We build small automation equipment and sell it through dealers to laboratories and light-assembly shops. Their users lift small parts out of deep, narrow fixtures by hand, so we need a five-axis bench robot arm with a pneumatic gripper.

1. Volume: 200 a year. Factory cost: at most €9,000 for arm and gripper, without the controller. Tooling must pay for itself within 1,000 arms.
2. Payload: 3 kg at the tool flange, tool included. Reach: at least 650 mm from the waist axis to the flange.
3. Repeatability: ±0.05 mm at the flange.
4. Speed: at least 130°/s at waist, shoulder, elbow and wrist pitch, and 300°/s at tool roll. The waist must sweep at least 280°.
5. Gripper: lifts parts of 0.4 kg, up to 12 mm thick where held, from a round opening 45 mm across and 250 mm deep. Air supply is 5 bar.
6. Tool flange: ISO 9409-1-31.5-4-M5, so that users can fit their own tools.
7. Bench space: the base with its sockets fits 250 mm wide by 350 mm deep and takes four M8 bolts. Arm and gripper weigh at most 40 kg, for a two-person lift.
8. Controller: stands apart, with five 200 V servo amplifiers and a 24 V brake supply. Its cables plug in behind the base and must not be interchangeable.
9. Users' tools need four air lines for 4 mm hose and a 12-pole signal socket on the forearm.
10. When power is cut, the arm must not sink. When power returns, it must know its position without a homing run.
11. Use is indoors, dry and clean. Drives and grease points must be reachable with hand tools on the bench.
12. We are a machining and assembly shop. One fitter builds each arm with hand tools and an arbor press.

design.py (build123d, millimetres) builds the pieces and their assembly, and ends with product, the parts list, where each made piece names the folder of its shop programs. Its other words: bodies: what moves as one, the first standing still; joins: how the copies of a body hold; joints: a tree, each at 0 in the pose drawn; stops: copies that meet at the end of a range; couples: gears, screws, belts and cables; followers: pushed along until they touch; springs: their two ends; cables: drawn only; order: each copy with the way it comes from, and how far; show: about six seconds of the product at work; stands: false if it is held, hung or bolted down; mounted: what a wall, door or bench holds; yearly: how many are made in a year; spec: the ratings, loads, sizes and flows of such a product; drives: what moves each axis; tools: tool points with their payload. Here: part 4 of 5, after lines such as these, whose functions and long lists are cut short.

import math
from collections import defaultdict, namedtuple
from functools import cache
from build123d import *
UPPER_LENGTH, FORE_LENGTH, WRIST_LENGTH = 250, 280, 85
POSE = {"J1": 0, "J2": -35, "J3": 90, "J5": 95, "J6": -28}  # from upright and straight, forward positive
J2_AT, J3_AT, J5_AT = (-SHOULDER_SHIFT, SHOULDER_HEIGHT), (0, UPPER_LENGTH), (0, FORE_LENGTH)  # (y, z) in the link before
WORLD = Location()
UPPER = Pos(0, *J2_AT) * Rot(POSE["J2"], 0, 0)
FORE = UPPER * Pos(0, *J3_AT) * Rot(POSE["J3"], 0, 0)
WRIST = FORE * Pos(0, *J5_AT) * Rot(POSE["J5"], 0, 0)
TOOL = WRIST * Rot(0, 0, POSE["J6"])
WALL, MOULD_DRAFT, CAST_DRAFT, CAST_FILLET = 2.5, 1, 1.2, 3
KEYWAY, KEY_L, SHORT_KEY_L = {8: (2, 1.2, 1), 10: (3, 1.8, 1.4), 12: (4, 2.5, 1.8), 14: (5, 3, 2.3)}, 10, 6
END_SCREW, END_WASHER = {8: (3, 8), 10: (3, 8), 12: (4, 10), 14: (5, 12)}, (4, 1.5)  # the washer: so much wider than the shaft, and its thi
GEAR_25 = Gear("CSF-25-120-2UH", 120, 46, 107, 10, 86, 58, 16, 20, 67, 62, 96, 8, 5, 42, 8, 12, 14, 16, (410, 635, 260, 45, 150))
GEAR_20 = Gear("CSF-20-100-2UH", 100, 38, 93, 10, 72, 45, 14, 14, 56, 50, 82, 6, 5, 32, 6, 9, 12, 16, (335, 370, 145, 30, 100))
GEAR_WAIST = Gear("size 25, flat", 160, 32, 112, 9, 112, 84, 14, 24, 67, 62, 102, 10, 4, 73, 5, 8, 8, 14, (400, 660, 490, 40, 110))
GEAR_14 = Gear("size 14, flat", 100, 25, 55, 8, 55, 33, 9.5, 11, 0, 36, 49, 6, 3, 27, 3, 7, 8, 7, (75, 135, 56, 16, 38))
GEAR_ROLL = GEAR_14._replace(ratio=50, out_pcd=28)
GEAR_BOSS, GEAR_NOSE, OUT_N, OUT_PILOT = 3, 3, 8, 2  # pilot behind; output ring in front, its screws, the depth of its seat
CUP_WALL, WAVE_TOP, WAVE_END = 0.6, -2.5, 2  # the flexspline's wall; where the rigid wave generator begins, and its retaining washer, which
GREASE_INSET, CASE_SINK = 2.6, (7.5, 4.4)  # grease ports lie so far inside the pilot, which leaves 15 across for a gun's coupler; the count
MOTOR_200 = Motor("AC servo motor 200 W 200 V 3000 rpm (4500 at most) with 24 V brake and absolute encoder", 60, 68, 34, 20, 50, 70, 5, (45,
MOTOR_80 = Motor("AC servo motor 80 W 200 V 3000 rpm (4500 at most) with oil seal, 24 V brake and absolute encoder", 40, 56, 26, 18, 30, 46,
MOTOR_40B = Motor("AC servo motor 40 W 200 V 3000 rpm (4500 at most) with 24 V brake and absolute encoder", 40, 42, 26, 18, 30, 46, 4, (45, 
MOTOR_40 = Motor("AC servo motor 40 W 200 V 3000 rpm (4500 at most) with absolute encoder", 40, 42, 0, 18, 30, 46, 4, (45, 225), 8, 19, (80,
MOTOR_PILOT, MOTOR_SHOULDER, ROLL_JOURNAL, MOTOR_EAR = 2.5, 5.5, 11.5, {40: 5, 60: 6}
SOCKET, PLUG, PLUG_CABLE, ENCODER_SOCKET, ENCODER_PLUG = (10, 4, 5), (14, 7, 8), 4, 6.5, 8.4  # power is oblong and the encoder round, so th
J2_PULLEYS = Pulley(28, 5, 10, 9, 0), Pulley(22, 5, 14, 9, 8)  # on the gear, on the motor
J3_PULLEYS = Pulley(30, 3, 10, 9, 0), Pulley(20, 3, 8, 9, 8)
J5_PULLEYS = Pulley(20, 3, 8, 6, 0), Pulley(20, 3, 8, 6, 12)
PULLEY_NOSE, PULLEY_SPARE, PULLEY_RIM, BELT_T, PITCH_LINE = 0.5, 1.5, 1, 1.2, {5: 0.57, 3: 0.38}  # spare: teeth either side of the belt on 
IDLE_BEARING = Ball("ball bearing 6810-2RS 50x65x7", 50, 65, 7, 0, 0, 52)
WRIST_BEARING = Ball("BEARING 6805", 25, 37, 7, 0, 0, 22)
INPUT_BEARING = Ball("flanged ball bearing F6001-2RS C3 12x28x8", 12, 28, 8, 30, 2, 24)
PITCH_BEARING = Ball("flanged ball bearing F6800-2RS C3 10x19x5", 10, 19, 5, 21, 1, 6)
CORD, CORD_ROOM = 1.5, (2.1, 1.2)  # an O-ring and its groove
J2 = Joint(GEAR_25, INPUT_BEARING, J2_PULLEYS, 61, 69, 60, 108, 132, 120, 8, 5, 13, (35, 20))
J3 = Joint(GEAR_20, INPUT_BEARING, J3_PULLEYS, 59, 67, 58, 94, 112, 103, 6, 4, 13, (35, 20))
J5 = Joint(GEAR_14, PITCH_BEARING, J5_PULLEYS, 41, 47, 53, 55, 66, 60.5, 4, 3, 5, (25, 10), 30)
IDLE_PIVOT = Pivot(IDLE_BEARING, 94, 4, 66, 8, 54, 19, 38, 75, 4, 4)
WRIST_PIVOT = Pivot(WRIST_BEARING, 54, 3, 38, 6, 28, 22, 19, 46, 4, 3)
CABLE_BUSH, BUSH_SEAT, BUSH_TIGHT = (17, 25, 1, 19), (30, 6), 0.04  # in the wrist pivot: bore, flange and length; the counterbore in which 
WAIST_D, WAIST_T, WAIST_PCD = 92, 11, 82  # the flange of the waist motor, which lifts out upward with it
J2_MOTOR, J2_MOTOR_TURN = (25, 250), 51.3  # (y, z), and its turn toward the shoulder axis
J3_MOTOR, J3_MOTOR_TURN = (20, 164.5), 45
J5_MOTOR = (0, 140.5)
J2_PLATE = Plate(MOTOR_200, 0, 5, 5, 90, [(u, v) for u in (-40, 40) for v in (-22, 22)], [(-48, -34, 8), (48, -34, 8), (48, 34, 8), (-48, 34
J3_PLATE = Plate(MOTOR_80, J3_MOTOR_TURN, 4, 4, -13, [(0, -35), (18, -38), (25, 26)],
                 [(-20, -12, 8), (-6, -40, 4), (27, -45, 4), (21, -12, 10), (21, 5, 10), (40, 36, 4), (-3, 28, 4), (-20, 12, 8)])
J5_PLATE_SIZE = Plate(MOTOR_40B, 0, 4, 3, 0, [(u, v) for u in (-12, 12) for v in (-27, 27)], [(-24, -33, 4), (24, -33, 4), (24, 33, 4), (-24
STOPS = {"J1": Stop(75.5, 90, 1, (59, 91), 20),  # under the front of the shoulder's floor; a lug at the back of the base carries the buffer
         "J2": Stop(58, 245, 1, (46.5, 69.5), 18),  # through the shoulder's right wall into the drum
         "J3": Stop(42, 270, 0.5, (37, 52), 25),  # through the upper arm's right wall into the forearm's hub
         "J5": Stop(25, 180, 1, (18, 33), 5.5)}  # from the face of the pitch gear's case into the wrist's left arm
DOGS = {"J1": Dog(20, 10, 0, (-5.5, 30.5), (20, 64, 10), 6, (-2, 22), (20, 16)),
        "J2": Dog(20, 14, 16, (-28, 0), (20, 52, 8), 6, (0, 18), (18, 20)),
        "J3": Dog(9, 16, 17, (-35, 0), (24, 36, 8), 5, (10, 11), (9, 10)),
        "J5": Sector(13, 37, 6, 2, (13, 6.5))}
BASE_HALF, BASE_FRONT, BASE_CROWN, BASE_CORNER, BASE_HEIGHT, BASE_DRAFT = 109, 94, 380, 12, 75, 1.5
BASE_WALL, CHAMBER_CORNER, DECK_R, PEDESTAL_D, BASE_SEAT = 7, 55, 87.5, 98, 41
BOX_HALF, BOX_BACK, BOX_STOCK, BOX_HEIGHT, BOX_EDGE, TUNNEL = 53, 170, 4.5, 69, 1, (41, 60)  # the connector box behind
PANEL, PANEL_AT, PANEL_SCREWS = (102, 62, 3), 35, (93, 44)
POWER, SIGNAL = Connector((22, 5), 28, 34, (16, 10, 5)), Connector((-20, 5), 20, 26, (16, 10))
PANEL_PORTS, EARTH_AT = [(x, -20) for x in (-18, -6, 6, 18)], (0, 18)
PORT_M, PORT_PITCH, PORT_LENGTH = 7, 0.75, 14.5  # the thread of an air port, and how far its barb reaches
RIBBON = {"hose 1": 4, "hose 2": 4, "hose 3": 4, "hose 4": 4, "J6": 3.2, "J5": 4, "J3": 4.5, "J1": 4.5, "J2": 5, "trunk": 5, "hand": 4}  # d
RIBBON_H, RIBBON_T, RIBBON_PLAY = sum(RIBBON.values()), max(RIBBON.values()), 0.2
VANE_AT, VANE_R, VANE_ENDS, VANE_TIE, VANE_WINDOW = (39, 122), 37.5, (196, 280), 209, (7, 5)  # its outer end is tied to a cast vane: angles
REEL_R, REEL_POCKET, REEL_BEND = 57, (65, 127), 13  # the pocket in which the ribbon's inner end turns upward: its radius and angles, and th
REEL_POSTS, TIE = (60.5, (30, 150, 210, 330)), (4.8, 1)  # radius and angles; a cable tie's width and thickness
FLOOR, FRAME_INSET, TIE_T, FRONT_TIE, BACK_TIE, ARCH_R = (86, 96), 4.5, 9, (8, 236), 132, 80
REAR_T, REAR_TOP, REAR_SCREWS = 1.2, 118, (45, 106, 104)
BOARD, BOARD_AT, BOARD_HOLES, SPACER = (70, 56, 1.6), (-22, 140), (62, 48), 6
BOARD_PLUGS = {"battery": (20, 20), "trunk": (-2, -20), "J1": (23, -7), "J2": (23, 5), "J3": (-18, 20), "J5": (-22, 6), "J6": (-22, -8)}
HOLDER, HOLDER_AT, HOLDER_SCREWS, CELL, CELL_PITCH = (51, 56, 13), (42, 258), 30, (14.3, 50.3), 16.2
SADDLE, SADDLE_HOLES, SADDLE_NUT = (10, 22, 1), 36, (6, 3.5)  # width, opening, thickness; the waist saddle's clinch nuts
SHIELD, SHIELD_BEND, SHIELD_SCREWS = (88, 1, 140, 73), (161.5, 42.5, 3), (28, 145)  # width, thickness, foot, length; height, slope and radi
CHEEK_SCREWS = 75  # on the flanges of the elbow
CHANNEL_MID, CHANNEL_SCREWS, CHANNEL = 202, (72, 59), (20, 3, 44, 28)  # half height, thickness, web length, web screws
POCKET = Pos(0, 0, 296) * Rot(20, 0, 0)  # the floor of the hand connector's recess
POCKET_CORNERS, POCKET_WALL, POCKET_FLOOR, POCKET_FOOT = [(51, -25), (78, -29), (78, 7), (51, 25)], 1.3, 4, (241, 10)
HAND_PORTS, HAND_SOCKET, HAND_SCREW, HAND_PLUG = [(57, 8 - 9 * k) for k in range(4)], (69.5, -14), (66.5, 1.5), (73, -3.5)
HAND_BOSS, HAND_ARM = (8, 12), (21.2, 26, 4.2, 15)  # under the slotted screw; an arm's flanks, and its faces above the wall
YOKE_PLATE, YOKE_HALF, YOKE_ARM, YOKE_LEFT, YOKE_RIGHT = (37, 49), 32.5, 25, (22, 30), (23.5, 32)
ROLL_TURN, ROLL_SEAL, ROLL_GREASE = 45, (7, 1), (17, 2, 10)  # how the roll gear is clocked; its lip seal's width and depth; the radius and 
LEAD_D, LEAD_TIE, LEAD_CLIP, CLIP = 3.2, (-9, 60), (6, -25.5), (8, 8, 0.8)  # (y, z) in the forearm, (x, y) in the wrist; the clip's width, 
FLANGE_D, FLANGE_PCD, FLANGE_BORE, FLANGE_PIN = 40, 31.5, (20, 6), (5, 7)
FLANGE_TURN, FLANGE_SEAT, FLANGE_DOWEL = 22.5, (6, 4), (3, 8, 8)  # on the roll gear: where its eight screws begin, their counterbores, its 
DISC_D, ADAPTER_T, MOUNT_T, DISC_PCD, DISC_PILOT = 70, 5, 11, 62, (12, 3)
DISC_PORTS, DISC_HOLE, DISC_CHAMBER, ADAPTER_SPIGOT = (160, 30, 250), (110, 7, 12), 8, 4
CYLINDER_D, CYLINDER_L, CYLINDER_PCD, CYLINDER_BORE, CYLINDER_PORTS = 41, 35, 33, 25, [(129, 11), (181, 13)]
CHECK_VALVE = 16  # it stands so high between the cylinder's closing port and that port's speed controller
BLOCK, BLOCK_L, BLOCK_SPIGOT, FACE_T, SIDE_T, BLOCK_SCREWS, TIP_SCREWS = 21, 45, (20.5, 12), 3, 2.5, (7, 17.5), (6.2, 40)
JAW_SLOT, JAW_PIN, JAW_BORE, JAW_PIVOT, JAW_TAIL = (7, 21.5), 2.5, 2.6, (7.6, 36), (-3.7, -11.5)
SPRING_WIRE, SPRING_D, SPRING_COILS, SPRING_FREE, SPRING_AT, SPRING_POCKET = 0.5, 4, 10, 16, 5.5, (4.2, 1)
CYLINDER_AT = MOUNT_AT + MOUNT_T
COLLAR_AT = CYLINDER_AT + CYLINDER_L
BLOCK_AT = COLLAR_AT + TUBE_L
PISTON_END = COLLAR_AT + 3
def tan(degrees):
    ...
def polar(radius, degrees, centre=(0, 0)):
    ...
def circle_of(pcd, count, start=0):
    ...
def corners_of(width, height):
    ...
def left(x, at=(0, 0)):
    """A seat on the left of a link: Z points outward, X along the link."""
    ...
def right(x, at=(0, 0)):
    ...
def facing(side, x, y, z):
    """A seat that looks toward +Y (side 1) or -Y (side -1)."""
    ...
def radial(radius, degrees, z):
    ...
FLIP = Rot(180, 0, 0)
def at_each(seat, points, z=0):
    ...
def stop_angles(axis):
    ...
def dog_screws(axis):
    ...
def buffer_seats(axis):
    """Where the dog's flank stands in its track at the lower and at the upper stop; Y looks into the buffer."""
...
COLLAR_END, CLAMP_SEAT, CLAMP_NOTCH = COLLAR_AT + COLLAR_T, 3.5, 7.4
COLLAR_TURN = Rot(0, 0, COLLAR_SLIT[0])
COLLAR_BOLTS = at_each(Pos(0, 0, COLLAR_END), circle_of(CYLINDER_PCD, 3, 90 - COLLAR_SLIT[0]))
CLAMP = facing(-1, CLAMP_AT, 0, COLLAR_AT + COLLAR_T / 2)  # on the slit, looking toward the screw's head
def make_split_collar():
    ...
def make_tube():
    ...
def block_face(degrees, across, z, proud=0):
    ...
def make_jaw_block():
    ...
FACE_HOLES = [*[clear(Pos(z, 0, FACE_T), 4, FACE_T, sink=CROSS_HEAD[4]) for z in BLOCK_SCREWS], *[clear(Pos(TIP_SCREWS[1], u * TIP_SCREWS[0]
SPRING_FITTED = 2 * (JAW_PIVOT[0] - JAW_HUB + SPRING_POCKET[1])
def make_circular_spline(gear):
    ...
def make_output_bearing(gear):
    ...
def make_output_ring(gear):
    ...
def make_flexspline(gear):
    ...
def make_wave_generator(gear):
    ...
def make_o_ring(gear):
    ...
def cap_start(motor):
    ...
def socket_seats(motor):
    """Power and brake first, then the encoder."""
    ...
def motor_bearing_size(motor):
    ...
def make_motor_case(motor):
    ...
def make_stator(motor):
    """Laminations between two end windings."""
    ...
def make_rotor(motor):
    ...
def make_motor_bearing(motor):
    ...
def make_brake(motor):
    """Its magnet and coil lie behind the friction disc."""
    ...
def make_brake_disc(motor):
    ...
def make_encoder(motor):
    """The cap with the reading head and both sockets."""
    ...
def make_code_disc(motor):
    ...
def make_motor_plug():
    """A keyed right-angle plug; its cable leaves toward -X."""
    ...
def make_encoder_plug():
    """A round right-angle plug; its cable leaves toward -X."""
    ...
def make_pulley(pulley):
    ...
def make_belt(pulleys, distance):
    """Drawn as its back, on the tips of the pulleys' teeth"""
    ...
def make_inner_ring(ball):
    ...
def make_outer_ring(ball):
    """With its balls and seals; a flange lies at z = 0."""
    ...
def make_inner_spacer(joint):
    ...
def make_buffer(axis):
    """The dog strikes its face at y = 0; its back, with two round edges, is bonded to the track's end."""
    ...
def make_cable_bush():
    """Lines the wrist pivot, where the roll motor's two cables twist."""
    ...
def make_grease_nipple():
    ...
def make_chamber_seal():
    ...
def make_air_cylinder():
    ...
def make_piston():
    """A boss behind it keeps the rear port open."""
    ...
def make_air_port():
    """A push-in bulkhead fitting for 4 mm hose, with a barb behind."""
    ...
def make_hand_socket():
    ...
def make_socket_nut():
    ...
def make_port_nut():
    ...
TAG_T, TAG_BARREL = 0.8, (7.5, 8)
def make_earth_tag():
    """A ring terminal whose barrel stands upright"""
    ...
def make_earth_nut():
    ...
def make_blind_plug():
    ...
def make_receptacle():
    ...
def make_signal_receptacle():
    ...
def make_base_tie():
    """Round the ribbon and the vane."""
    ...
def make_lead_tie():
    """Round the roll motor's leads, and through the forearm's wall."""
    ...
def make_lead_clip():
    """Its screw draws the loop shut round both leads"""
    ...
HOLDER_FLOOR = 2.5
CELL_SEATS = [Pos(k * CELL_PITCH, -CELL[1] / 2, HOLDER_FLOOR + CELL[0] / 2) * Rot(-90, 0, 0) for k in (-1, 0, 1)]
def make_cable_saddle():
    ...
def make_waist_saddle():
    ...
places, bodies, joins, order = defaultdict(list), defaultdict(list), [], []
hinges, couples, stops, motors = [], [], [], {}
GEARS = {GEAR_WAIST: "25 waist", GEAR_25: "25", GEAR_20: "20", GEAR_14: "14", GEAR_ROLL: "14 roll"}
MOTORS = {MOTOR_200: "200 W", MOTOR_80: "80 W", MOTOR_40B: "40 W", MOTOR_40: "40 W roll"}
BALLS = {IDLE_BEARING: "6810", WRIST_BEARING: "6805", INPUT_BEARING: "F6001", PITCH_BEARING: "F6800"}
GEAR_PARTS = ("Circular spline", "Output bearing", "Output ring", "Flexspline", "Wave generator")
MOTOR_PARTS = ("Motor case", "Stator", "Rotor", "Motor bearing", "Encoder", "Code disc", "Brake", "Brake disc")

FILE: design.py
UP, DOWN = (0, 0, 1), (0, 0, -1)


def point(seat, *xyz):
    return [round(v, 3) for v in (seat * Pos(*xyz)).position]


def way(seat, direction=UP):
    return [round(v, 6) for v in (seat * Pos(*direction)).position - seat.position]


def place(name, body, *seats):
    """Gives a body more copies of a piece, and returns their names."""
    copies = [f"{name}-{len(places[name]) + k + 1}" for k in range(len(seats))]
    places[name] += seats
    bodies[body] += copies
    return copies


def put(copies, seat=None, travel=0, direction=UP):
    return {"put": copies, "from": way(seat, direction), "travel": travel} if travel else {"put": copies}


def fit(name, body, seat, travel=0, direction=UP):
    return put(place(name, body, seat), seat, travel, direction)


def screws(kind, m, length, body, seats, lift=0, travel=0):
    seats = [seat * Pos(0, 0, lift) for seat in seats]
    return put(place(f"{kind} {'M' * (kind != 'Tapping screw')}{m}x{length}", body, *seats), seats[0], travel or length + 6)


def group(name, *steps):
    """What is built on the bench before it goes in."""
    order.append({"group": name, "steps": list(steps)})
    return [f"@{name}"]


def hinge(name, on, moves, seat, z=0):
    hinges.append({"name": name, "type": "hinge", "on": on, "moves": moves, "at": point(seat, 0, 0, z), "axis": way(seat)})


def gear_unit(axis, gear, seat, turned_seat, case, output, wave, ratio, turn=0):
    """The case is fast to one link and the output to the other; the wave generator turns in the case, against the output.

    The ratio is signed for the input's own axis, which looks against the joint's at J1, J2, J3 and J5.
    """
    seats = [seat, seat, turned_seat, turned_seat, seat * Rot(0, 0, turn)]
    copies = [place(f"{part} {GEARS[gear]}", body, at)[0] for part, body, at in zip(GEAR_PARTS, (case, case, output, output, wave), seats)]
    couples.append({"follows": wave, "drive": axis, "ratio": ratio, "between": [copies[4], copies[3]], "unit": True})
    return copies


def o_ring(gear, seat, body):
    return fit(f"O-ring {GEARS[gear]}", body, seat * Pos(0, 0, -CORD_ROOM[1] / 2), 8)


def end_screw(gear, seat, body):
    return screws("Cap screw", *END_SCREW[gear.hub_d], body, [seat * Pos(0, 0, -gear.shaft_in - WAVE_END) * FLIP], 0, gear.length)


def motor_unit(axis, motor, seat, link):
    rotor, copies = f"{axis} rotor", {}
    for part in MOTOR_PARTS[:len(motor.grams)]:
        seats = [seat, seat * Pos(0, 0, motor_bearing_size(motor)[1] - motor.case)] if part == "Motor bearing" else [seat]
        copies[part] = place(f"{part} {MOTORS[motor]}", rotor if part in ("Rotor", "Code disc", "Brake disc") else link, *seats)
    hinge(rotor, link, rotor, seat, -3)
    motors[axis] = (motor, seat, link, copies)
    return sum(copies.values(), [])


def motor_bolts(motor, seat, length, link):
    return screws("Cap screw", motor.m, length, link, [at * FLIP for at in at_each(seat, motor_screws(motor), -MOTOR_EAR[motor.frame])])


def plug_seats(axis):
    """The roll motor's cables leave the other way, toward their clip."""
    motor, seat, *_ = motors[axis]
    return [seat * socket * Rot(0, 180 * (motor is MOTOR_40), 0) for socket in socket_seats(motor)]


def plugs(axis):
    _, seat, link, copies = motors[axis]
    names = [place(name, link, at)[0] for name, at in zip(("Motor plug", "Encoder plug"), plug_seats(axis))]
    joins.extend([name, copies["Encoder"][0], "press"] for name in names)  # a plug latches in its socket
    return put(names, seat, 6, (0, 1, 0))


def bearing(ball, seat, housing, shaft, travel, direction=DOWN):
    """housing and shaft: a body, and its copy that the ring is pressed to."""
    rings = [place(f"{name} {BALLS[ball]}", body, seat)[0] for name, body in (("Outer ring", housing[0]), ("Inner ring", shaft[0]))]
    joins.extend([copy, holder, "press"] for copy, (_, holder) in zip(rings, (housing, shaft)) if holder)
    return put(rings, seat, travel, direction)


def key(seat, body, d, end, length=KEY_L):
    return fit(f"Key {KEYWAY[d][0]}x{KEYWAY[d][0]}x{length}", body, seat * key_seat(d, end, length), 6)


def pulley_name(pulley):
    return f"Pulley {pulley.teeth}-{pulley.pitch}M-{pulley.belt} bore {pulley.bore}" + ("" if pulley.hub else " plain")


def pulley_steps(pulley, seat, body):
    """A pulley goes over its key onto a shoulder or an inner ring, and a washer and the end screw clamp it there."""
    top = seat * Pos(0, 0, pulley_length(pulley))
    return [fit(pulley_name(pulley), body, seat, 25), fit(f"End washer {pulley.bore}", body, top, 6), screws("Cap screw", *END_SCREW[pulley.bore], body, [top], END_WASHER[1])]


def grease_steps(gear, seat, top, link):
    seats = [seat * at for at in grease_seats(gear, top)]
    if gear is GEAR_14:  # too small for a nipple
        return [screws("Pan screw", 3, 5, link, seats)]
    return [fit(name, link, at, 10) for name, at in zip(("Grease nipple", "Port plug"), seats)]


def end_stops(axis, pin, *ends):
    """The copy that runs in the track, and what it meets at the lower and at the upper end."""
    stops.extend({"joint": axis, "at": angle - POSE[axis], "between": [pin, end]} for angle, end in zip(stop_angles(axis), ends))


def buffers(name, axis, link, track, frame, direction=UP):
    copies = place(f"{name} buffer", link, *[track * seat for seat in buffer_seats(axis)])
    joins.extend([copy, frame, "glue"] for copy in copies)
    end_stops(axis, f"{name} dog-1", *copies)
    return put(copies, track, STOPS[axis].depth + 5, direction)


def dog_steps(name, axis, link, seat, length):
    dog = DOGS[axis]
    return [fit(f"{name} dog", link, seat, 5 - dog.ends[0]), screws("Cap screw", dog.m, length, link, at_each(seat, dog_screws(axis), dog.flange[2] - dog_sink(axis)))]


def pitch_dog_steps(seat):
    """It is wider than the gear's bore in the fork, so it slides into its track from behind once the gear is in."""
    dog = DOGS["J5"]
    return [fit("Pitch dog", "forearm", seat * Pos(0, 0, GEAR_NOSE - GEAR_14.length - dog.t), 25, (-1, 0, 0)),
            screws("Cap screw", GEAR_14.case_m, 30, "forearm", at_each(seat, PITCH_DOG_SCREWS, J5.thick - dog.sink))]


def belt_drive(axis, name, shaft_name, joint, plate, frame, at, motor_seat, link, next_link):
    """Builds a pitch axis's gear cartridge and its motor on the bench; returns the steps that fit them."""
    gear, ball, seat, shaft_body, rotor = joint.gear, joint.bearing, frame * left(joint.rear, at), f"{axis} input", f"{axis} rotor"
    flange, shaft, (first, last) = place(f"{name} flange", link, seat), place(shaft_name, shaft_body, seat), bearing_ends(joint)
    driven = pulley_steps(joint.pulleys[0], seat * Pos(0, 0, last), shaft_body)
    # The gear's bearing is pressed on the shaft by its inner ring, the pulley's into the flange by its outer ring; a sleeve backs its inner ring while the shaft is pressed through
    spindle = group(f"{axis} shaft", put(shaft), bearing(ball, seat * Pos(0, 0, first), (link, None), (shaft_body, shaft[0]), 40, UP),
                    fit(f"Inner spacer {ball.bore}", shaft_body, seat * Pos(0, 0, first + ball.width), 32))
    inlet = group(f"{axis} input", put(flange), *grease_steps(gear, seat, joint.thick, link), bearing(ball, seat * Pos(0, 0, last) * FLIP, (link, flange[0]), (shaft_body, shaft[0]), 15),
                  put(spindle, seat, 50, DOWN), *[key(seat, shaft_body, *sizes) for sizes in shaft_keys(joint)], *driven)
    hinge(shaft_body, link, shaft_body, seat, joint.boss[1] - 1)
    sunk, case = 0 if joint is J5 else gear.case_m + 0.4, seat * Rot(0, 0, joint.turn)
    cartridge = group(f"{axis} cartridge", put(gear_unit(axis, gear, case, seat * Rot(0, 0, -POSE[axis]), link, next_link, shaft_body, gear.ratio, -joint.turn)), o_ring(gear, seat, link), put(inlet, seat, 25),
                      screws("Cap screw", gear.case_m, 12 if joint is J5 else 16, link, at_each(case, case_screws(gear), joint.thick - sunk)), end_screw(gear, seat, shaft_body))
    motor, plate_seat = plate.motor, frame * motor_seat
    face = plate_seat * Rot(0, 0, plate.turn)
    driving = pulley_steps(joint.pulleys[1], face * Pos(0, 0, MOTOR_SHOULDER), rotor)
    unit = group(f"{axis} motor", fit(f"{name} motor plate", link, plate_seat), put(motor_unit(axis, motor, face, link), face, 35, DOWN), motor_bolts(motor, face, MOTOR_EAR[motor.frame] + plate.t + 1, link),
                 key(face, rotor, motor.shaft_d, motor.shaft_l), *driving)
    towards = (seat.inverse() * face).position
    belt = place(f"{name} belt", link, seat * Pos(0, 0, last + PULLEY_NOSE + PULLEY_SPARE) * Rot(0, 0, math.degrees(math.atan2(towards.Y, towards.X))))
    couples.append({"follows": rotor, "drive": shaft_body, "between": [driving[0]["put"][0], driven[0]["put"][0]], "belt": belt[0]})
    return {"gear": put(cartridge, seat, gear.length + 15),
            "gear screws": screws("Cap screw", joint.m, 16 if joint is J5 else 12, link, at_each(seat, flange_screws(joint), joint.thick)),
            "motor": [put(unit, face, motor.encoder - cap_start(motor) + 10), screws("Cap screw", plate.m, 12 if joint is J2 else 10, link, at_each(plate_seat, plate.slots, plate.t))],
            "belt": {"put": belt, "in_place": "wound"}}  # hung over the motor's pulley and slid onto the plain one; then the motor's slots tension it


def fork_steps(joint, drive, pivot, seat, link, next_frame, next_link, hub, length):
    """The gear goes in; its output screws go in through the idle side's bore, then that side's bearing and pivot; the gear is screwed down last, in line with them."""
    bolts = screws("Cap screw", joint.gear.out_m, length, next_link, at_each(next_frame * right(web_faces(joint)[1]), output_screws(joint.gear)), 0, 105)
    copy = place("Wrist pivot" if pivot is WRIST_PIVOT else "Idle pivot", link, seat)
    fixing = ("Sunk screw", pivot.m, 8) if pivot is WRIST_PIVOT else ("Cap screw", pivot.m, 12)
    return [drive["gear"], bolts, bearing(pivot.bearing, seat * Pos(0, 0, pivot.bearing.width - pivot.reach) * FLIP, (next_link, hub), (link, None), 30), put(copy, seat, 25),
            screws(*fixing, link, at_each(seat, pivot_screws(pivot), pivot.flange_t)), drive["gear screws"]]


def tie(name, body, seat, frame):
    copy = place(name, body, seat)
    joins.append([copy[0], frame, "tie"])
    return {"put": copy, "in_place": "tied"}


def saddle(seat, body):
    return [fit("Cable saddle", body, seat, 12), screws("Cap screw", 3, 6, body, saddle_screws(seat), SADDLE[2])]


def cover(name, body, frame, direction, travel, seats, m, length, lift=WALL, kind="Pan screw"):
    return [fit(name, body, frame, travel, direction), screws(kind, m, length, body, [frame * seat for seat in seats], lift, travel)]


# The base, and the shoulder with the waist drive
base = place("Base", "base", WORLD)
WAIST_FACE, WAIST_HEADS = J1_SEAT * WAIST_MOTOR, GEAR_WAIST.length - GEAR_NOSE - CASE_SINK[1]
waist_motor = group("J1 motor", put(motor_unit("J1", MOTOR_80, WAIST_FACE, "shoulder")), key(WAIST_FACE, "J1 rotor", MOTOR_80.shaft_d, MOTOR_80.shaft_l))
waist = group("J1 cartridge", put(gear_unit("J1", GEAR_WAIST, J1_SEAT, J1_SEAT, "shoulder", "base", "J1 rotor", -GEAR_WAIST.ratio, 180)), o_ring(GEAR_WAIST, J1_SEAT, "shoulder"), fit("Waist flange", "shoulder", J1_SEAT, 10),
              screws("Cap screw", GEAR_WAIST.case_m, 16, "shoulder", at_each(J1_SEAT, case_screws(GEAR_WAIST), WAIST_T)), *grease_steps(GEAR_WAIST, J1_SEAT, WAIST_T, "shoulder"),
              put(waist_motor, WORLD, 35), motor_bolts(MOTOR_80, WAIST_FACE, 12, "shoulder"), end_screw(GEAR_WAIST, J1_SEAT, "J1 rotor"))
shoulder = group("shoulder", fit("Shoulder frame", "shoulder", WORLD), put(waist, WORLD, 120, DOWN), screws("Cap screw", GEAR_WAIST.case_m, 35, "shoulder", J1_BOLTS, WAIST_HEADS),
                 *dog_steps("Waist", "J1", "shoulder", J1_DOG, 12), fit("Ribbon reel", "shoulder", WORLD, 40, DOWN), screws("Sunk screw", 3, 40, "shoulder", REEL_SEATS, REEL_DROP, 90))
PANEL_FACE, EARTH_SEAT = PANEL_SEAT * Pos(0, 0, PANEL[2]), PANEL_SEAT * Pos(*EARTH_AT) * FLIP * Rot(0, 0, 90)
panel = group("connector panel", fit("Connector panel", "base", PANEL_SEAT), fit("Receptacle", "base", PANEL_FACE * Pos(*POWER.at), 30), fit("Signal receptacle", "base", PANEL_FACE * Pos(*SIGNAL.at), 30),
              screws("Pan screw", 3, 5, "base", at_each(PANEL_FACE, CONNECTOR_SCREWS), 2),
              put(place("Air port", "base", *at_each(PANEL_FACE, PANEL_PORTS)), PANEL_FACE, 18), screws("Pan screw", 4, 8, "base", at_each(PANEL_FACE, [EARTH_AT])),
              fit("Earth tag", "base", EARTH_SEAT, 10), fit("Earth nut", "base", EARTH_SEAT * Pos(0, 0, TAG_T), 10))

# The three pitch drives
J2_STEPS = belt_drive("J2", "Shoulder", "Input shaft", J2, J2_PLATE, WORLD, J2_AT, J2_MOTOR_SEAT, "shoulder", "upper arm")
J3_STEPS = belt_drive("J3", "Elbow", "Elbow shaft", J3, J3_PLATE, UPPER, J3_AT, J3_MOTOR_SEAT, "upper arm", "forearm")
J5_STEPS = belt_drive("J5", "Pitch", "Pitch shaft", J5, J5_PLATE_SIZE, FORE, J5_AT, J5_MOTOR_SEAT, "forearm", "wrist")

# The upper arm with its buffers
upper_arm = group("upper arm", fit("Upper arm frame", "upper arm", UPPER), buffers("Shoulder", "J2", "upper arm", UPPER * J2_TRACK, "Upper arm frame-1"))

# The forearm with its buffers, its motor and its elbow covers, and the plate for the hand's connectors
forearm = group("forearm", fit("Forearm frame", "forearm", FORE), buffers("Elbow", "J3", "forearm", FORE * J3_TRACK, "Forearm frame-1"), *J5_STEPS["motor"],
                tie("Lead tie", "forearm", FORE * LEAD_TIE_SEAT, "Forearm frame-1"),  # left open, and drawn tight through the window once the leads are in
                *cover("Upper elbow cover", "forearm", FORE, (0, 1, 0), 55, NECK_SEATS, 3, 8), *cover("Lower elbow cover", "forearm", FORE, (0, -1, 0), 55, STRIP_SEATS, 2.9, 9.5, kind="Tapping screw"))
HAND = FORE * POCKET
hand_plate = group("hand connectors", fit("Hand connector plate", "forearm", FORE), put(place("Air port", "forearm", *at_each(HAND, HAND_PORTS)), HAND, 38),
                   *[fit("Port nut", "forearm", at * FLIP, 12) for at in at_each(HAND, HAND_PORTS, -POCKET_FLOOR)], fit("Hand socket", "forearm", HAND * Pos(*HAND_SOCKET), 30),
                   fit("Socket nut", "forearm", HAND * Pos(*HAND_SOCKET, -POCKET_FLOOR) * FLIP, 8), screws("Slotted screw", 4, 12, "forearm", [HAND * Pos(*HAND_SCREW) * Rot(0, 0, 90)]), fit("Blind plug", "forearm", HAND * Pos(*HAND_PLUG), 20))

# The wrist's frame with its buffers
wrist = group("wrist", fit("Wrist frame", "wrist", WRIST), buffers("Pitch", "J5", "wrist", WRIST * J5_TRACK, "Wrist frame-1"))

# The gripper
mount = group("cylinder", put(place("Air cylinder", "tool", TOOL) + place("Piston", "piston", TOOL)), fit("Chamber seal", "tool", TOOL * Pos(0, 0, CYLINDER_AT - CORD_ROOM[1] / 2), 8, DOWN), fit("Mount disc", "tool", TOOL, 10, DOWN),
              screws("Cap screw", 4, 12, "tool", [TOOL * at * FLIP for at in CYLINDER_BOLTS], -4.4))
closing_port, opening_port = [TOOL * radial(CYLINDER_D / 2 - 0.6, a, CYLINDER_AT + z) for a, z in CYLINDER_PORTS]
throttle_seats = [closing_port * Pos(0, 0, CHECK_VALVE), opening_port * Rot(0, 0, 180)]  # the second is swivelled, so that its hose leaves away from the check valve
port_seats = [TOOL * radial(DISC_D / 2, a, DISC_MID) for a in DISC_PORTS]
BLOCK_SEAT = TOOL * Pos(0, 0, BLOCK_AT)
stem = group("tube", fit("Tube", "tool", TOOL * Pos(0, 0, COLLAR_AT)), fit("Jaw block", "tool", BLOCK_SEAT, 20), fit("Split collar", "tool", TOOL * COLLAR_TURN, 20, DOWN),
             screws("Cap screw", 4, 12, "tool", [TOOL * COLLAR_TURN * CLAMP], CLAMP_SEAT))  # the collar is drawn shut before it is screwed down
JAWS = {"front jaw": BLOCK_SEAT * Pos(0, *JAW_PIVOT), "back jaw": BLOCK_SEAT * Rot(0, 0, 180) * Pos(0, *JAW_PIVOT)}
SPRING_SEAT = BLOCK_SEAT * facing(-1, 0, SPRING_FITTED / 2, JAW_PIVOT[1] + SPRING_AT)
jaw_steps = [[fit("Jaw", body, seat, 15, (0, 1, 0)), fit("Dowel 2.5x20", "tool", seat * right(-10), 25)] for body, seat in JAWS.items()]
face_seats, side_seats = [[BLOCK_SEAT * block_face(a, 0, 0) for a in angles] for angles in ((90, 270), (0, 180))]
ROLL_SEAT, ROLL_FACE = WRIST * J6_SEAT * FLIP * Rot(0, 0, ROLL_TURN), WRIST * J6_MOTOR_SEAT
roll_gear = group("J6 gear", put(gear_unit("J6", GEAR_ROLL, ROLL_SEAT, TOOL * Rot(0, 0, FLANGE_TURN) * J6_SEAT * FLIP, "wrist", "tool", "J6 rotor", -GEAR_ROLL.ratio, 180 - ROLL_TURN)), o_ring(GEAR_ROLL, ROLL_SEAT, "wrist"))

# Both dowels are pressed into the tool flange on the bench, so that no press force passes through the roll gear
tool_flange = group("tool flange", fit("Tool flange", "tool", TOOL), fit("Dowel 3x8", "tool", TOOL * ROLL_DOWEL * Pos(0, 0, -FLANGE_DOWEL[1] / 2), 10, DOWN),
                    fit("Dowel 5x10", "tool", TOOL * Pos(FLANGE_PCD / 2, 0, WRIST_LENGTH - 6), 12))

order += [
    # the ribbon is drawn up through the reel's pocket, and coiled into the base as the shoulder is let down; the harness is threaded through each pivot before that link's saddle and plugs
    put(base), buffers("Waist", "J1", "base", J1_TRACK, base[0], DOWN), put(shoulder, WORLD, 80), tie("Base tie", "base", VANE_SEAT, base[0]),
    screws("Cap screw", GEAR_WAIST.out_m, 20, "base", [hole.at for hole in WAIST_BOLTS], 0, 45),
    fit("Waist saddle", "shoulder", WAIST_SADDLE, 12), screws("Sunk screw", 3, 12, "shoulder", WAIST_SADDLE_SEATS), plugs("J1"),
    put(panel, PANEL_SEAT, 28), screws("Pan screw", 4, 8, "base", at_each(PANEL_FACE, corners_of(*PANEL_SCREWS))),
    # upper arm
    put(upper_arm, WORLD, 170), *fork_steps(J2, J2_STEPS, IDLE_PIVOT, right(J2.outer, J2_AT), "shoulder", UPPER, "upper arm", "Upper arm frame-1", 20), *dog_steps("Shoulder", "J2", "shoulder", J2_DOG, 16),
    *cover("Front panel", "shoulder", FRONT_SEAT, (0, -1, 0), 26, PANEL_SEATS, 3, 8), screws("Tapping screw", 3.5, 16, "shoulder", GRIP_SEATS),
    *J2_STEPS["motor"], J2_STEPS["belt"], plugs("J2"), *saddle(SHOULDER_SADDLE, "shoulder"), *saddle(UPPER * ARM_SADDLE, "upper arm"),
    fit("Elbow shield", "upper arm", UPPER, 130), screws("Pan screw", 3, 8, "upper arm", [UPPER * seat for seat in SHIELD_SEATS], SHIELD[1]),
    # forearm
    put(forearm, FORE, 130), *fork_steps(J3, J3_STEPS, IDLE_PIVOT, UPPER * right(J3.outer, J3_AT), "upper arm", FORE, "forearm", "Forearm frame-1", 16),
    *dog_steps("Elbow", "J3", "upper arm", UPPER * J3_DOG, 16),
    *J3_STEPS["motor"], J3_STEPS["belt"], plugs("J3"), *saddle(FORE * FORE_SADDLE, "forearm"), plugs("J5"),
    # wrist
    put(wrist, WRIST, 70), *fork_steps(J5, J5_STEPS, WRIST_PIVOT, FORE * right(J5.outer, J5_AT), "forearm", WRIST, "wrist", "Wrist frame-1", 10), *pitch_dog_steps(FORE * left(J5.rear, J5_AT)),
    fit("Cable bush", "forearm", FORE * right(J5.outer + WRIST_PIVOT.flange_t - BUSH_SEAT[1], J5_AT), 28),
    put(hand_plate, FORE, 35, (1, 0, 0)), screws("Cap screw", 3, 10, "forearm", [FORE * seat for seat in POCKET_SEATS], HAND_ARM[2]),
    *[step for seat in CHANNEL_SEATS.values() for step in (fit("Cover channel", "forearm", FORE * seat, 35), screws("Cap screw", 3, 8, "forearm", at_each(FORE * seat, circle_of(CHANNEL[3], 2), CHANNEL[1])))], J5_STEPS["belt"],
    fit("Lip seal", "wrist", WRIST * J6_SEAT * Pos(0, 0, -ROLL_SEAL[1]), 15), *[fit(name, "wrist", WRIST * at, 10) for name, at in zip(("Grease nipple", "Port plug"), ROLL_PORTS)],
    put(motor_unit("J6", MOTOR_40, ROLL_FACE, "wrist"), WRIST, 95, DOWN), motor_bolts(MOTOR_40, ROLL_FACE, 12, "wrist"),
    fit("Lead clip", "wrist", WRIST * CLIP_SEAT, 90), screws("Cap screw", 3, 6, "wrist", [WRIST * CLIP_SEAT], 2 * CLIP[2], 90), plugs("J6"),
    # the output face of every gear is bedded in liquid gasket
    put(roll_gear, WRIST, 20), end_screw(GEAR_ROLL, ROLL_SEAT, "J6 rotor"),
    screws("Cap screw", GEAR_ROLL.case_m, 30, "wrist", [WRIST * at for at in ROLL_BOLTS], GEAR_ROLL.length - GEAR_NOSE),
    put(tool_flange, TOOL, 10), screws("Cap screw", GEAR_ROLL.out_m, 12, "tool", [TOOL * at for at in FLANGE_SCREWS], -FLANGE_SEAT[1]),
    # battery board and cells
    put(place("Spacer", "shoulder", *at_each(BOARD_SEAT, corners_of(*BOARD_HOLES))), BOARD_SEAT, 10), fit("Battery board", "shoulder", BOARD_SEAT * Pos(0, 0, SPACER), 15),
    screws("Pan screw", 3, 12, "shoulder", at_each(BOARD_SEAT, corners_of(*BOARD_HOLES)), SPACER + BOARD[2]),
    fit("Battery holder", "shoulder", HOLDER_SEAT, 15), screws("Sunk screw", 3, 8, "shoulder", at_each(HOLDER_SEAT, circle_of(HOLDER_SCREWS, 2, 90)), HOLDER_FLOOR),
    put(place("Lithium cell", "shoulder", *[HOLDER_SEAT * seat for seat in CELL_SEATS]), HOLDER_SEAT, 15),
    # covers
    *cover("Upper wrist cover", "wrist", WRIST, (0, 1, 0), 50, WRIST_SEATS[1], 3, 8), fit("Wrist hatch", "wrist", WRIST, 15, (0, 1, 0)),
    {"put": place("Lower wrist cover", "wrist", WRIST), "path": [way(WRIST, (0, -38, 0)), way(WRIST, (0, 0, -140))]},
    screws("Pan screw", 3, 8, "wrist", [WRIST * seat for seat in WRIST_SEATS[-1]], WALL, 22),
    *cover("Upper forearm cover", "forearm", FORE, (0, 1, 0), 50, fore_seats(1), 3, 6), *cover("Lower forearm cover", "forearm", FORE, (0, -1, 0), 50, fore_seats(-1)[:-1], 3, 6),
    screws("Cap screw", 3, 10, "forearm", [FORE * PRONG_SCREW], WALL),
    *cover("Right elbow cheek", "upper arm", UPPER, (1, 0, 0), 45, CHEEK_SEATS, 3, 6), *cover("Left elbow cheek", "upper arm", UPPER, (-1, 0, 0), 45, at_each(left(J3.rear + J3.thick, J3_AT), circle_of(CHEEK_SCREWS, 3)), 3, 6),
    *cover("Arm front cover", "upper arm", UPPER, (0, -1, 0), 46, ARM_FRONT_SEATS, 3, 8, 2), *cover("Arm back cover", "upper arm", UPPER, (0, 1, 0), 46, ARM_REAR_SEATS, 3, 8, 2),
    fit("Rear cover", "shoulder", WORLD, 20, (0, 0.8, 0.6)), *[screws("Pan screw", 4, 8, "shoulder", seats, REAR_T) for seats in (REAR_SEATS[:2], REAR_SEATS[2:])],
    *cover("Right shoulder cover", "shoulder", WORLD, (1, 0, 0), 48, SIDE_SEATS[1], 4, 10), *cover("Left shoulder cover", "shoulder", WORLD, (-1, 0, 0), 48, SIDE_SEATS[-1], 4, 10),
    # gripper
    fit("Adapter disc", "tool", TOOL, 10), screws("Sunk screw", 5, 12, "tool", [TOOL * at for at in FLANGE_BOLTS], ADAPTER_T),
    put(mount, TOOL, 10), screws("Cap screw", 4, 16, "tool", at_each(TOOL, circle_of(DISC_PCD, 4), CYLINDER_AT)),
    *[fit(name, "tool", seat, 10) for name, seat in zip(("Hose nipple", "Port plug", "Air nozzle"), port_seats)],
    fit("Check valve", "tool", closing_port, 10),
    *[put(place("Throttle stem", "tool", seat) + place("Throttle body", "tool", seat), seat, 10) for seat in throttle_seats],
    fit("Push rod", "piston", TOOL * Pos(0, 0, PISTON_END), 15), put(stem, TOOL, 270), screws("Cap screw", 3, 16, "tool", [TOOL * COLLAR_TURN * at for at in COLLAR_BOLTS], -3.2),
    *jaw_steps[0], fit("Jaw spring", "front jaw", SPRING_SEAT, 20), *jaw_steps[1],
    *[step for seat in face_seats for step in (fit("Face plate", "tool", seat, 8), screws("Cross screw", 4, 8, "tool", [seat * hole.at for hole in FACE_HOLES[:2]]), screws("Cross screw", 3, 8, "tool", [seat * hole.at for hole in FACE_HOLES[2:]]))],
    *[step for seat in side_seats for step in (fit("Side plate", "tool", seat, 8), screws("Pan screw", 4, 8, "tool", at_each(seat, [(z, 0) for z in BLOCK_SCREWS], SIDE_T)))]]
joins += [["Wrist hatch-1", "Upper wrist cover-1", "snap"], ["Dowel 5x10-1", "Tool flange-1", "press"], ["Tube-1", "Split collar-1", "clamp"], ["Jaw block-1", "Tube-1", "press"],
          *[[f"Dowel 2.5x20-{k}", "Jaw block-1", "press"] for k in (1, 2)], *[[f"Lithium cell-{k}", "Battery holder-1", "snap"] for k in (1, 2, 3)],
          ["Blind plug-1", "Hand connector plate-1", "snap"], ["Dowel 3x8-1", "Tool flange-1", "press"], ["Cable bush-1", "Wrist pivot-1", "press"], ["Lip seal-1", "Wrist frame-1", "press"]]


# ================================================================ harness
def spot(body, at, heading):
    return [body, [round(v, 2) for v in at], [round(v, 4) for v in heading.normalized()]]


def rounded_way(corners, reach=24):
    """Points and directions of a cable through corners (body, place); each corner is rounded with the largest radius that its legs allow."""
    points = [p for _, p in corners]
    legs = [b - a for a, b in zip(points, points[1:])]
    slopes = [0, *[tan(before.get_angle(after) / 2) for before, after in zip(legs, legs[1:])], 0]
    radii = [(leg.length - 0.3) / max(a + b, 0.01) for leg, a, b in zip(legs, slopes, slopes[1:])]
    spots = [spot(corners[0][0], points[0], legs[0])]
    for k in range(1, len(legs)):
        cut_back = min(reach, slopes[k] * min(radii[k - 1:k + 1]))
        before, after = legs[k - 1].normalized(), legs[k].normalized()
        crest = cut_back * tan(before.get_angle(after) / 4)
        if crest > 0.02:
            spots += [spot(corners[k][0], *arc) for arc in ((points[k] - before * cut_back, before), (points[k] + (after - before).normalized() * crest, before + after), (points[k] + after * cut_back, after))]
    return [*spots, spot(corners[-1][0], points[-1], legs[-1])]


def curved_way(body, curve, first, last, step):
    """The same along a curve, from one of its angles to another."""
    count = round(abs(last - first) / step)
    angles, ahead = [first + (last - first) * k / count for k in range(count + 1)], math.copysign(0.1, last - first)
    return [spot(body, curve(a), curve(a + ahead) - curve(a - ahead)) for a in angles]


def corners_in(body, frame, *points):
    return [(body, (frame * Pos(*p)).position) for p in points]


# A spiral sleeve fills the bundle out to 22, so that the saddles clamp it and no edge chafes it; only its cables are drawn
# The middle of the bundle: out through the shoulder's wall, in through each idle pivot, and out again further up
BUNDLE = [*corners_in("shoulder", WORLD, (30, 40, 172), (88, 40, 172), (82, -26, 214), (80, -46, 251), (80, -62, 280), (90, -79, 312), (90, *J2_AT)),
          *corners_in("upper arm", UPPER, (22, 0, 0), (22, -12, 58), (22, -12, 112), (43.5, 7, 150), (87, 8, 176), (87, 2, 210), (87, *J3_AT)),
          *corners_in("forearm", FORE, (20, 0, 0), (24, 0, 92), (58, 0, 123), (58, 0, 170), (68, 0, 196), (68, 0, 226))]


COIL = (50, REEL_POCKET[1] - 3 * 360)  # the angles at which the ribbon leaves the wall and reaches the pocket
SLOTS = sorted(circle_of(17, 8, 10) + circle_of(5.8, 3, 40))  # eleven cables in a saddle: eight round three
LAY = ["J3 encoder", "J6", "J3", "hose 3", "hand", "hose 4", "hose 1", "hose 2", "J5", "J5 encoder", "J6 encoder"]  # the order of their slots in the bundle


def beside(middle, shift):
    """The corners of a cable that keeps its place beside a way; shift is that place at the start."""
    points = [p for _, p in middle]
    headings = [(b - a).normalized() for a, b in zip(points, points[1:])]
    corners = [points[0] + shift]
    for at, before, after in zip(points[1:], headings, headings[1:] + headings[-1:]):
        mitre = shift - before * (shift.dot(before + after) / before.dot(before + after))
        corners.append(at + mitre)
        shift = mitre - after * mitre.dot(after)
    return [(body, corner) for (body, _), corner in zip(middle, corners)]


def strand(line, first=0, last=None):
    return beside(BUNDLE, Vector(0, *SLOTS[LAY.index(line)]))[first:last]


def coil(angle):
    """The ribbon in plan, with the waist at 0: a spiral from the chamber's wall, which is near a superellipse, in to the reel's pocket."""
    reach = [abs(u) / (half - BASE_WALL - RIBBON_T + 0.5) for u, half in zip(polar(1, angle), (BASE_HALF, BASE_FRONT))]
    wall, reel, share = (reach[0] ** 2.3 + reach[1] ** 2.3) ** (-1 / 2.3), REEL_R + RIBBON_T / 2, (COIL[0] - angle) / (COIL[0] - COIL[1])
    return polar(wall + (reel - wall) * share, angle)


def through_waist(line, start, *corners):
    """One line of the ribbon: from the panel to the vane, round the coil, up through the reel's pocket and the saddle, and on through more corners."""
    k, face, reel = list(RIBBON).index(line), VANE_R + RIBBON_T / 2, REEL_R + RIBBON_T / 2
    up = sum(list(RIBBON.values())[:k]) + RIBBON[line] / 2
    z, across, knee = BASE_WALL + up, RIBBON_H / 2 - up, (-REEL_BEND - RIBBON_H / 2, BASE_WALL + RIBBON_H + REEL_BEND)

    def on_vane(angle):
        return Vector(*polar(face, angle, VANE_AT), z + TIE[1])

    def in_pocket(angle):
        x, height = polar(knee[1] - z, angle, knee)
        return Vector(x, math.sqrt(reel**2 - x**2), height)

    entry, riser = on_vane(VANE_TIE - 6), in_pocket(0)
    gathered = (-SLOTS[k][0], WAIST_SADDLE.position.Y - SADDLE[1] / 2 + SLOTS[k][1])
    lead_in = corners_in("base", WORLD, start, (start[0], BOX_BACK - 33, start[2]), tuple(entry + Vector(polar(14, VANE_TIE - 96))), tuple(entry))
    lead_out = corners_in("shoulder", WORLD, tuple(riser), (riser.X, riser.Y, sum(FLOOR) / 2), (*gathered, BACK_TIE - 22), (*gathered, BACK_TIE + 14))
    return [*rounded_way(lead_in)[:-1], *curved_way("base", on_vane, VANE_TIE - 6, VANE_TIE + 30, 18),
            *curved_way("base", lambda a: Vector(*coil(a), z), COIL[0], sum(COIL) / 2, 30), *curved_way("shoulder", lambda a: Vector(*coil(a), z), sum(COIL) / 2, COIL[1], 30)[1:-1],
            *curved_way("shoulder", in_pocket, -90, 0, 30)[:-1], *rounded_way([*lead_out, *corners])]


def at_plug(axis, socket, lead=20):
    return corners_in(motors[axis][2], plug_seats(axis)[socket], (-PLUG[0] / 2 - lead, PLUG_CABLE, 0), (-PLUG[0] / 2, PLUG_CABLE, 0))


def at_board(name, high=24):
    return corners_in("shoulder", BOARD_SEAT * Pos(*BOARD_PLUGS[name], SPACER), (0, 0, BOARD[2]), (0, 0, high))


def into_wrist(socket):
    """One of the roll motor's leads: through the tie, past the saddle, under the hoses, through the wrist pivot, and in a slack loop through the clip to its plug."""
    (y, z), wall, clip = LEAD_TIE, J5.inner - LEAD_D / 2, (LEAD_CLIP[1] - CLIP[1], YOKE_PLATE[0] - LEAD_D - CLIP[2])
    middle = [*corners_in("forearm", FORE, (wall, y, z - 22), (wall, y, z + 42), (54, -12, 124), (54, -16, 148), (54, -15, 172), (55.5, 8, 225), (51, -8, FORE_LENGTH + 3)),
              *corners_in("wrist", WRIST, (22, 5, -5), (17, -37, -21), *[(x, *clip) for x in (35, LEAD_CLIP[0] + CLIP[0] / 2, LEAD_CLIP[0] - CLIP[0] / 2, -17 - 5 * socket)])]
    return [*beside(middle, Vector(way(FORE, (0, (socket - 0.5) * LEAD_D, 0)))), *at_plug("J6", socket, 12)]


def behind_panel(at, depth, dx=0, dz=0):
    return point(PANEL_FACE, at[0] + dx, at[1] + dz, -depth)


def cable(d, finish, corners):
    return {"d": d, "finish": finish, "through": rounded_way(corners)}


def ribbon_line(line, finish, start, *corners):
    return {"d": RIBBON[line], "finish": finish, "through": through_waist(line, start, *corners)}


def power(axis, angle, *corners):
    return ribbon_line(axis, BLACK, behind_panel(POWER.at, 12, *polar(5.2, angle)), *corners)


def hose(k):
    port = HAND * Pos(*HAND_PORTS[k])
    return ribbon_line(f"hose {k + 1}", BLUE, behind_panel(PANEL_PORTS[k], PORT_LENGTH - 1), *strand(f"hose {k + 1}"), *corners_in("forearm", port, (4, 0, -34), (0, 0, 1 - PORT_LENGTH)))


# Supply, all from the controller, which stands apart with its mains fuse, its overload trips and its stop circuit; a stop cuts the first two, so the brakes close.
#   motors: five servo amplifiers, 200 V three-phase, 5 A peak for J2, 2.5 A for J1 and J3, 1.5 A for J5 and J6; through the power receptacle and one cable to each motor, with earth
#     their cores are fine-stranded, in ETFE for 300 V: 0.34 mm2 for J2, 0.25 for J1 and J3, 0.14 for J5 and J6
#   brakes: 24 V, 0.35 A each for J1, J2, J3 and J5, from the controller's brake relay; a pair in each of those motor cables
#   earth: from the power receptacle to the earth screw on the panel, and in each motor cable to that motor's case, which is bolted to bare metal of its link
#     so the power receptacle carries 15 phases, 4 brake pairs, 5 motor earths and the panel's: 29 of its 31 pins
#   encoders: 5 V, 0.15 A each, and their serial lines; through the signal receptacle and the trunk (14 lines) to the battery board, and one cable from there to each encoder
#   screens: the trunk's is bonded to the signal receptacle's shell, on the earthed panel; the board carries it on to the sixth pin of each encoder's cable, and so to that encoder's case
#   encoder memory: 3.6 V, 0.5 mA, from three lithium cells, each through its own fuse and diode on the battery board
#   hand inputs: 24 V, 0.1 A; through the signal receptacle and the hand cable (12 lines of 0.09 mm2, 0.7 mm over their ETFE) to the socket on the forearm
#   air: 5 bar, switched by valves beside the controller; four hoses from the connector panel to the ports on the forearm.
#     the gripper takes all four: closing, opening, blowing, and the check valve's pilot, which is teed to the opening line at the valves
BLACK, GREY, BLUE = "black rubber", "dark grey plastic", "blue plastic"
cables = [
    power("J1", 18, *corners_in("shoulder", WORLD, (46, 58, 176)), *at_plug("J1", 0, 42)),
    power("J2", 90, *corners_in("shoulder", WORLD, (36, 36, 192)), *at_plug("J2", 0)),
    power("J3", 162, *strand("J3", 0, 10), at_plug("J3", 0)[1]),
    power("J5", 234, *strand("J5", 0, 15), *corners_in("forearm", FORE, (24, 8, 66)), *at_plug("J5", 0, 34)),
    power("J6", 306, *strand("J6", 0, 15), *into_wrist(0)),
    ribbon_line("trunk", GREY, behind_panel(SIGNAL.at, 12, 0, -2.2), *corners_in("shoulder", WORLD, (44, 46, 156), (98, 44, 152), (99, 22, 112)), *at_board("trunk")[::-1]),
    cable(4, GREY, [*at_board("J1"), *corners_in("shoulder", WORLD, (97, 32, 146), (52, 28, 184)), *at_plug("J1", 1, 26)]),
    cable(4, GREY, [*at_board("J2"), *corners_in("shoulder", WORLD, (95, 34, 156), (46, 30, 172)), *at_plug("J2", 1)]),
    cable(4, GREY, [*at_board("J3"), *strand("J3 encoder", 2, 10), at_plug("J3", 1)[1]]),
    cable(4, GREY, [*at_board("J5"), *strand("J5 encoder", 2, 15), *corners_in("forearm", FORE, (32, 8, 66)), *at_plug("J5", 1, 34)]),
    cable(LEAD_D, GREY, [*at_board("J6"), *strand("J6 encoder", 2, 15), *into_wrist(1)]),
    ribbon_line("hand", GREY, behind_panel(SIGNAL.at, 12, 0, 2.6), *strand("hand"), *corners_in("forearm", HAND * Pos(*HAND_SOCKET), (0, 0, -28), (0, 0, -9))),
    cable(2.6, "red plastic", [*at_board("battery", 20), *corners_in("shoulder", HOLDER_SEAT, (-8, -62, 26), (-8, -48, 5), (-8, -HOLDER[1] / 2, 5))]),
    cable(2.6, "green plastic", [*corners_in("base", EARTH_SEAT, (TAG_BARREL[0], 0, TAG_BARREL[1]), (TAG_BARREL[0], 0, 33)), *corners_in("base", PANEL_FACE * Pos(*POWER.at), (0, 0, -36), (0, 0, -12))]),
    *[hose(k) for k in range(len(HAND_PORTS))]]


if __name__ == "__main__":
    assembly = Compound(children=[
        places["Base"][0] * make_base(),  # Base-1
        places["Circular spline 25 waist"][0] * make_circular_spline(GEAR_WAIST),  # Circular spline 25 waist-1
        places["Output bearing 25 waist"][0] * make_output_bearing(GEAR_WAIST),  # Output bearing 25 waist-1
        places["Output ring 25 waist"][0] * make_output_ring(GEAR_WAIST),  # Output ring 25 waist-1
        places["Flexspline 25 waist"][0] * make_flexspline(GEAR_WAIST),  # Flexspline 25 waist-1
        places["Wave generator 25 waist"][0] * make_wave_generator(GEAR_WAIST),  # Wave generator 25 waist-1
        places["O-ring 25 waist"][0] * make_o_ring(GEAR_WAIST),  # O-ring 25 waist-1
        places["Waist flange"][0] * make_waist_flange(),  # Waist flange-1
        *[at * make_motor_case(MOTOR_80) for at in places["Motor case 80 W"]],  # Motor case 80 W
        *[at * make_stator(MOTOR_80) for at in places["Stator 80 W"]],  # Stator 80 W
        *[at * make_rotor(MOTOR_80) for at in places["Rotor 80 W"]],  # Rotor 80 W
        *[at * make_motor_bearing(MOTOR_80) for at in places["Motor bearing 80 W"]],  # Motor bearing 80 W
        *[at * make_encoder(MOTOR_80) for at in places["Encoder 80 W"]],  # Encoder 80 W
        *[at * make_code_disc(MOTOR_80) for at in places["Code disc 80 W"]],  # Code disc 80 W
        *[at * make_brake(MOTOR_80) for at in places["Brake 80 W"]],  # Brake 80 W
        *[at * make_brake_disc(MOTOR_80) for at in places["Brake disc 80 W"]],  # Brake disc 80 W
        places["Shoulder frame"][0] * make_shoulder_frame(),  # Shoulder frame-1
        *[at * make_motor_plug() for at in places["Motor plug"]],  # Motor plug
        *[at * make_encoder_plug() for at in places["Encoder plug"]],  # Encoder plug
        *[at * make_grease_nipple() for at in places["Grease nipple"]],  # Grease nipple
        places["Waist dog"][0] * make_waist_dog(),  # Waist dog-1
        places["Shoulder dog"][0] * make_shoulder_dog(),  # Shoulder dog-1
        places["Elbow dog"][0] * make_elbow_dog(),  # Elbow dog-1
        places["Pitch dog"][0] * make_pitch_dog(),  # Pitch dog-1
        *[at * make_buffer("J1") for at in places["Waist buffer"]],  # Waist buffer
        *[at * make_buffer("J2") for at in places["Shoulder buffer"]],  # Shoulder buffer
        *[at * make_buffer("J3") for at in places["Elbow buffer"]],  # Elbow buffer
        *[at * make_buffer("J5") for at in places["Pitch buffer"]],  # Pitch buffer
        places["Base tie"][0] * make_base_tie(),  # Base tie-1
        places["Ribbon reel"][0] * make_ribbon_reel(),  # Ribbon reel-1
        places["Connector panel"][0] * make_connector_panel(),  # Connector panel-1
        places["Receptacle"][0] * make_receptacle(),  # Receptacle-1
        places["Signal receptacle"][0] * make_signal_receptacle(),  # Signal receptacle-1
        *[at * make_air_port() for at in places["Air port"]],  # Air port

        places["Earth tag"][0] * make_earth_tag(),  # Earth tag-1
        places["Earth nut"][0] * make_earth_nut(),  # Earth nut-1
        places["Shoulder flange"][0] * make_shoulder_flange(),  # Shoulder flange-1
        places["Input shaft"][0] * make_input_shaft(),  # Input shaft-1
        places["Pulley 28-5M-9 bore 10 plain"][0] * make_pulley(J2_PULLEYS[0]),  # Pulley 28-5M-9 bore 10 plain-1
        *[at * make_outer_ring(INPUT_BEARING) for at in places["Outer ring F6001"]],  # Outer ring F6001
        *[at * make_inner_ring(INPUT_BEARING) for at in places["Inner ring F6001"]],  # Inner ring F6001
        *[at * make_inner_spacer(J2) for at in places["Inner spacer 12"]],  # Inner spacer 12
        places["Circular spline 25"][0] * make_circular_spline(GEAR_25),  # Circular spline 25-1
        places["Output bearing 25"][0] * make_output_bearing(GEAR_25),  # Output bearing 25-1
        places["Output ring 25"][0] * make_output_ring(GEAR_25),  # Output ring 25-1
        places["Flexspline 25"][0] * make_flexspline(GEAR_25),  # Flexspline 25-1
        places["Wave generator 25"][0] * make_wave_generator(GEAR_25),  # Wave generator 25-1
        places["O-ring 25"][0] * make_o_ring(GEAR_25),  # O-ring 25-1
        places["Pulley 22-5M-9 bore 14"][0] * make_pulley(J2_PULLEYS[1]),  # Pulley 22-5M-9 bore 14-1
        places["Shoulder motor plate"][0] * make_shoulder_motor_plate(),  # Shoulder motor plate-1
        places["Motor case 200 W"][0] * make_motor_case(MOTOR_200),  # Motor case 200 W-1
        places["Stator 200 W"][0] * make_stator(MOTOR_200),  # Stator 200 W-1
        places["Rotor 200 W"][0] * make_rotor(MOTOR_200),  # Rotor 200 W-1
        *[at * make_motor_bearing(MOTOR_200) for at in places["Motor bearing 200 W"]],  # Motor bearing 200 W
        places["Encoder 200 W"][0] * make_encoder(MOTOR_200),  # Encoder 200 W-1
        places["Code disc 200 W"][0] * make_code_disc(MOTOR_200),  # Code disc 200 W-1
        places["Brake 200 W"][0] * make_brake(MOTOR_200),  # Brake 200 W-1
        places["Brake disc 200 W"][0] * make_brake_disc(MOTOR_200),  # Brake disc 200 W-1
        places["Shoulder belt"][0] * make_belt(J2_PULLEYS, math.dist(J2_AT, J2_MOTOR)),  # Shoulder belt-1
        places["Elbow flange"][0] * make_elbow_flange(),  # Elbow flange-1
        places["Elbow shaft"][0] * make_elbow_shaft(),  # Elbow shaft-1
        places["Pulley 30-3M-9 bore 10 plain"][0] * make_pulley(J3_PULLEYS[0]),  # Pulley 30-3M-9 bore 10 plain-1
        places["Circular spline 20"][0] * make_circular_spline(GEAR_20),  # Circular spline 20-1
        places["Output bearing 20"][0] * make_output_bearing(GEAR_20),  # Output bearing 20-1
        places["Output ring 20"][0] * make_output_ring(GEAR_20),  # Output ring 20-1
        places["Flexspline 20"][0] * make_flexspline(GEAR_20),  # Flexspline 20-1
        places["Wave generator 20"][0] * make_wave_generator(GEAR_20),  # Wave generator 20-1
        places["O-ring 20"][0] * make_o_ring(GEAR_20),  # O-ring 20-1
        places["Pulley 20-3M-9 bore 8"][0] * make_pulley(J3_PULLEYS[1]),  # Pulley 20-3M-9 bore 8-1
        places["Elbow motor plate"][0] * make_elbow_motor_plate(),  # Elbow motor plate-1
        places["Elbow belt"][0] * make_belt(J3_PULLEYS, math.dist(J3_AT, J3_MOTOR)),  # Elbow belt-1
        places["Pitch flange"][0] * make_pitch_flange(),  # Pitch flange-1
        places["Pitch shaft"][0] * make_pitch_shaft(),  # Pitch shaft-1
        places["Pulley 20-3M-6 bore 8 plain"][0] * make_pulley(J5_PULLEYS[0]),  # Pulley 20-3M-6 bore 8 plain-1
        places["Pulley 20-3M-6 bore 8"][0] * make_pulley(J5_PULLEYS[1]),  # Pulley 20-3M-6 bore 8-1
        *[at * make_outer_ring(PITCH_BEARING) for at in places["Outer ring F6800"]],  # Outer ring F6800
        *[at * make_inner_ring(PITCH_BEARING) for at in places["Inner ring F6800"]],  # Inner ring F6800
        places["Inner spacer 10"][0] * make_inner_spacer(J5),  # Inner spacer 10-1
        places["Circular spline 14"][0] * make_circular_spline(GEAR_14),  # Circular spline 14-1
        places["Output bearing 14"][0] * make_output_bearing(GEAR_14),  # Output bearing 14-1
        places["Output ring 14"][0] * make_output_ring(GEAR_14),  # Output ring 14-1
        places["Flexspline 14"][0] * make_flexspline(GEAR_14),  # Flexspline 14-1
        places["Wave generator 14"][0] * make_wave_generator(GEAR_14),  # Wave generator 14-1
        places["O-ring 14"][0] * make_o_ring(GEAR_14),  # O-ring 14-1
        places["Pitch motor plate"][0] * make_pitch_motor_plate(),  # Pitch motor plate-1
        places["Motor case 40 W"][0] * make_motor_case(MOTOR_40B),  # Motor case 40 W-1
        places["Stator 40 W"][0] * make_stator(MOTOR_40B),  # Stator 40 W-1
        places["Rotor 40 W"][0] * make_rotor(MOTOR_40B),  # Rotor 40 W-1
        *[at * make_motor_bearing(MOTOR_40B) for at in places["Motor bearing 40 W"]],  # Motor bearing 40 W
        places["Encoder 40 W"][0] * make_encoder(MOTOR_40B),  # Encoder 40 W-1
        places["Code disc 40 W"][0] * make_code_disc(MOTOR_40B),  # Code disc 40 W-1
        places["Brake 40 W"][0] * make_brake(MOTOR_40B),  # Brake 40 W-1
        places["Brake disc 40 W"][0] * make_brake_disc(MOTOR_40B),  # Brake disc 40 W-1
        places["Pitch belt"][0] * make_belt(J5_PULLEYS, math.dist(J5_AT, J5_MOTOR)),  # Pitch belt-1
        places["Forearm frame"][0] * make_forearm_frame(),  # Forearm frame-1
        *[at * make_cable_saddle() for at in places["Cable saddle"]],  # Cable saddle
        places["Waist saddle"][0] * make_waist_saddle(),  # Waist saddle-1
        places["Upper elbow cover"][0] * make_upper_elbow_cover(),  # Upper elbow cover-1
        places["Lower elbow cover"][0] * make_lower_elbow_cover(),  # Lower elbow cover-1
        places["Hand connector plate"][0] * make_hand_connector_plate(),  # Hand connector plate-1
        *[at * make_port_nut() for at in places["Port nut"]],  # Port nut
        places["Hand socket"][0] * make_hand_socket(),  # Hand socket-1
        places["Socket nut"][0] * make_socket_nut(),  # Socket nut-1
        places["Blind plug"][0] * make_blind_plug(),  # Blind plug-1
        places["Air cylinder"][0] * make_air_cylinder(),  # Air cylinder-1
        places["Piston"][0] * make_piston(),  # Piston-1
        places["Chamber seal"][0] * make_chamber_seal(),  # Chamber seal-1
        places["Mount disc"][0] * make_mount_disc(),  # Mount disc-1
        places["Tube"][0] * make_tube(),  # Tube-1
        places["Jaw block"][0] * make_jaw_block(),  # Jaw block-1
        places["Split collar"][0] * make_split_collar(),  # Split collar-1
        places["Upper arm frame"][0] * make_upper_arm_frame(),  # Upper arm frame-1
        *[at * make_idle_pivot() for at in places["Idle pivot"]],  # Idle pivot
        *[at * make_outer_ring(IDLE_BEARING) for at in places["Outer ring 6810"]],  # Outer ring 6810
        *[at * make_inner_ring(IDLE_BEARING) for at in places["Inner ring 6810"]],  # Inner ring 6810
        places["Elbow shield"][0] * make_elbow_shield(),  # Elbow shield-1
        places["Wrist frame"][0] * make_wrist_frame(),  # Wrist frame-1
        places["Wrist pivot"][0] * make_wrist_pivot(),  # Wrist pivot-1
        places["Cable bush"][0] * make_cable_bush(),  # Cable bush-1
        places["Lead tie"][0] * make_lead_tie(),  # Lead tie-1
        places["Lead clip"][0] * make_lead_clip(),  # Lead clip-1
        places["Outer ring 6805"][0] * make_outer_ring(WRIST_BEARING),  # Outer ring 6805-1
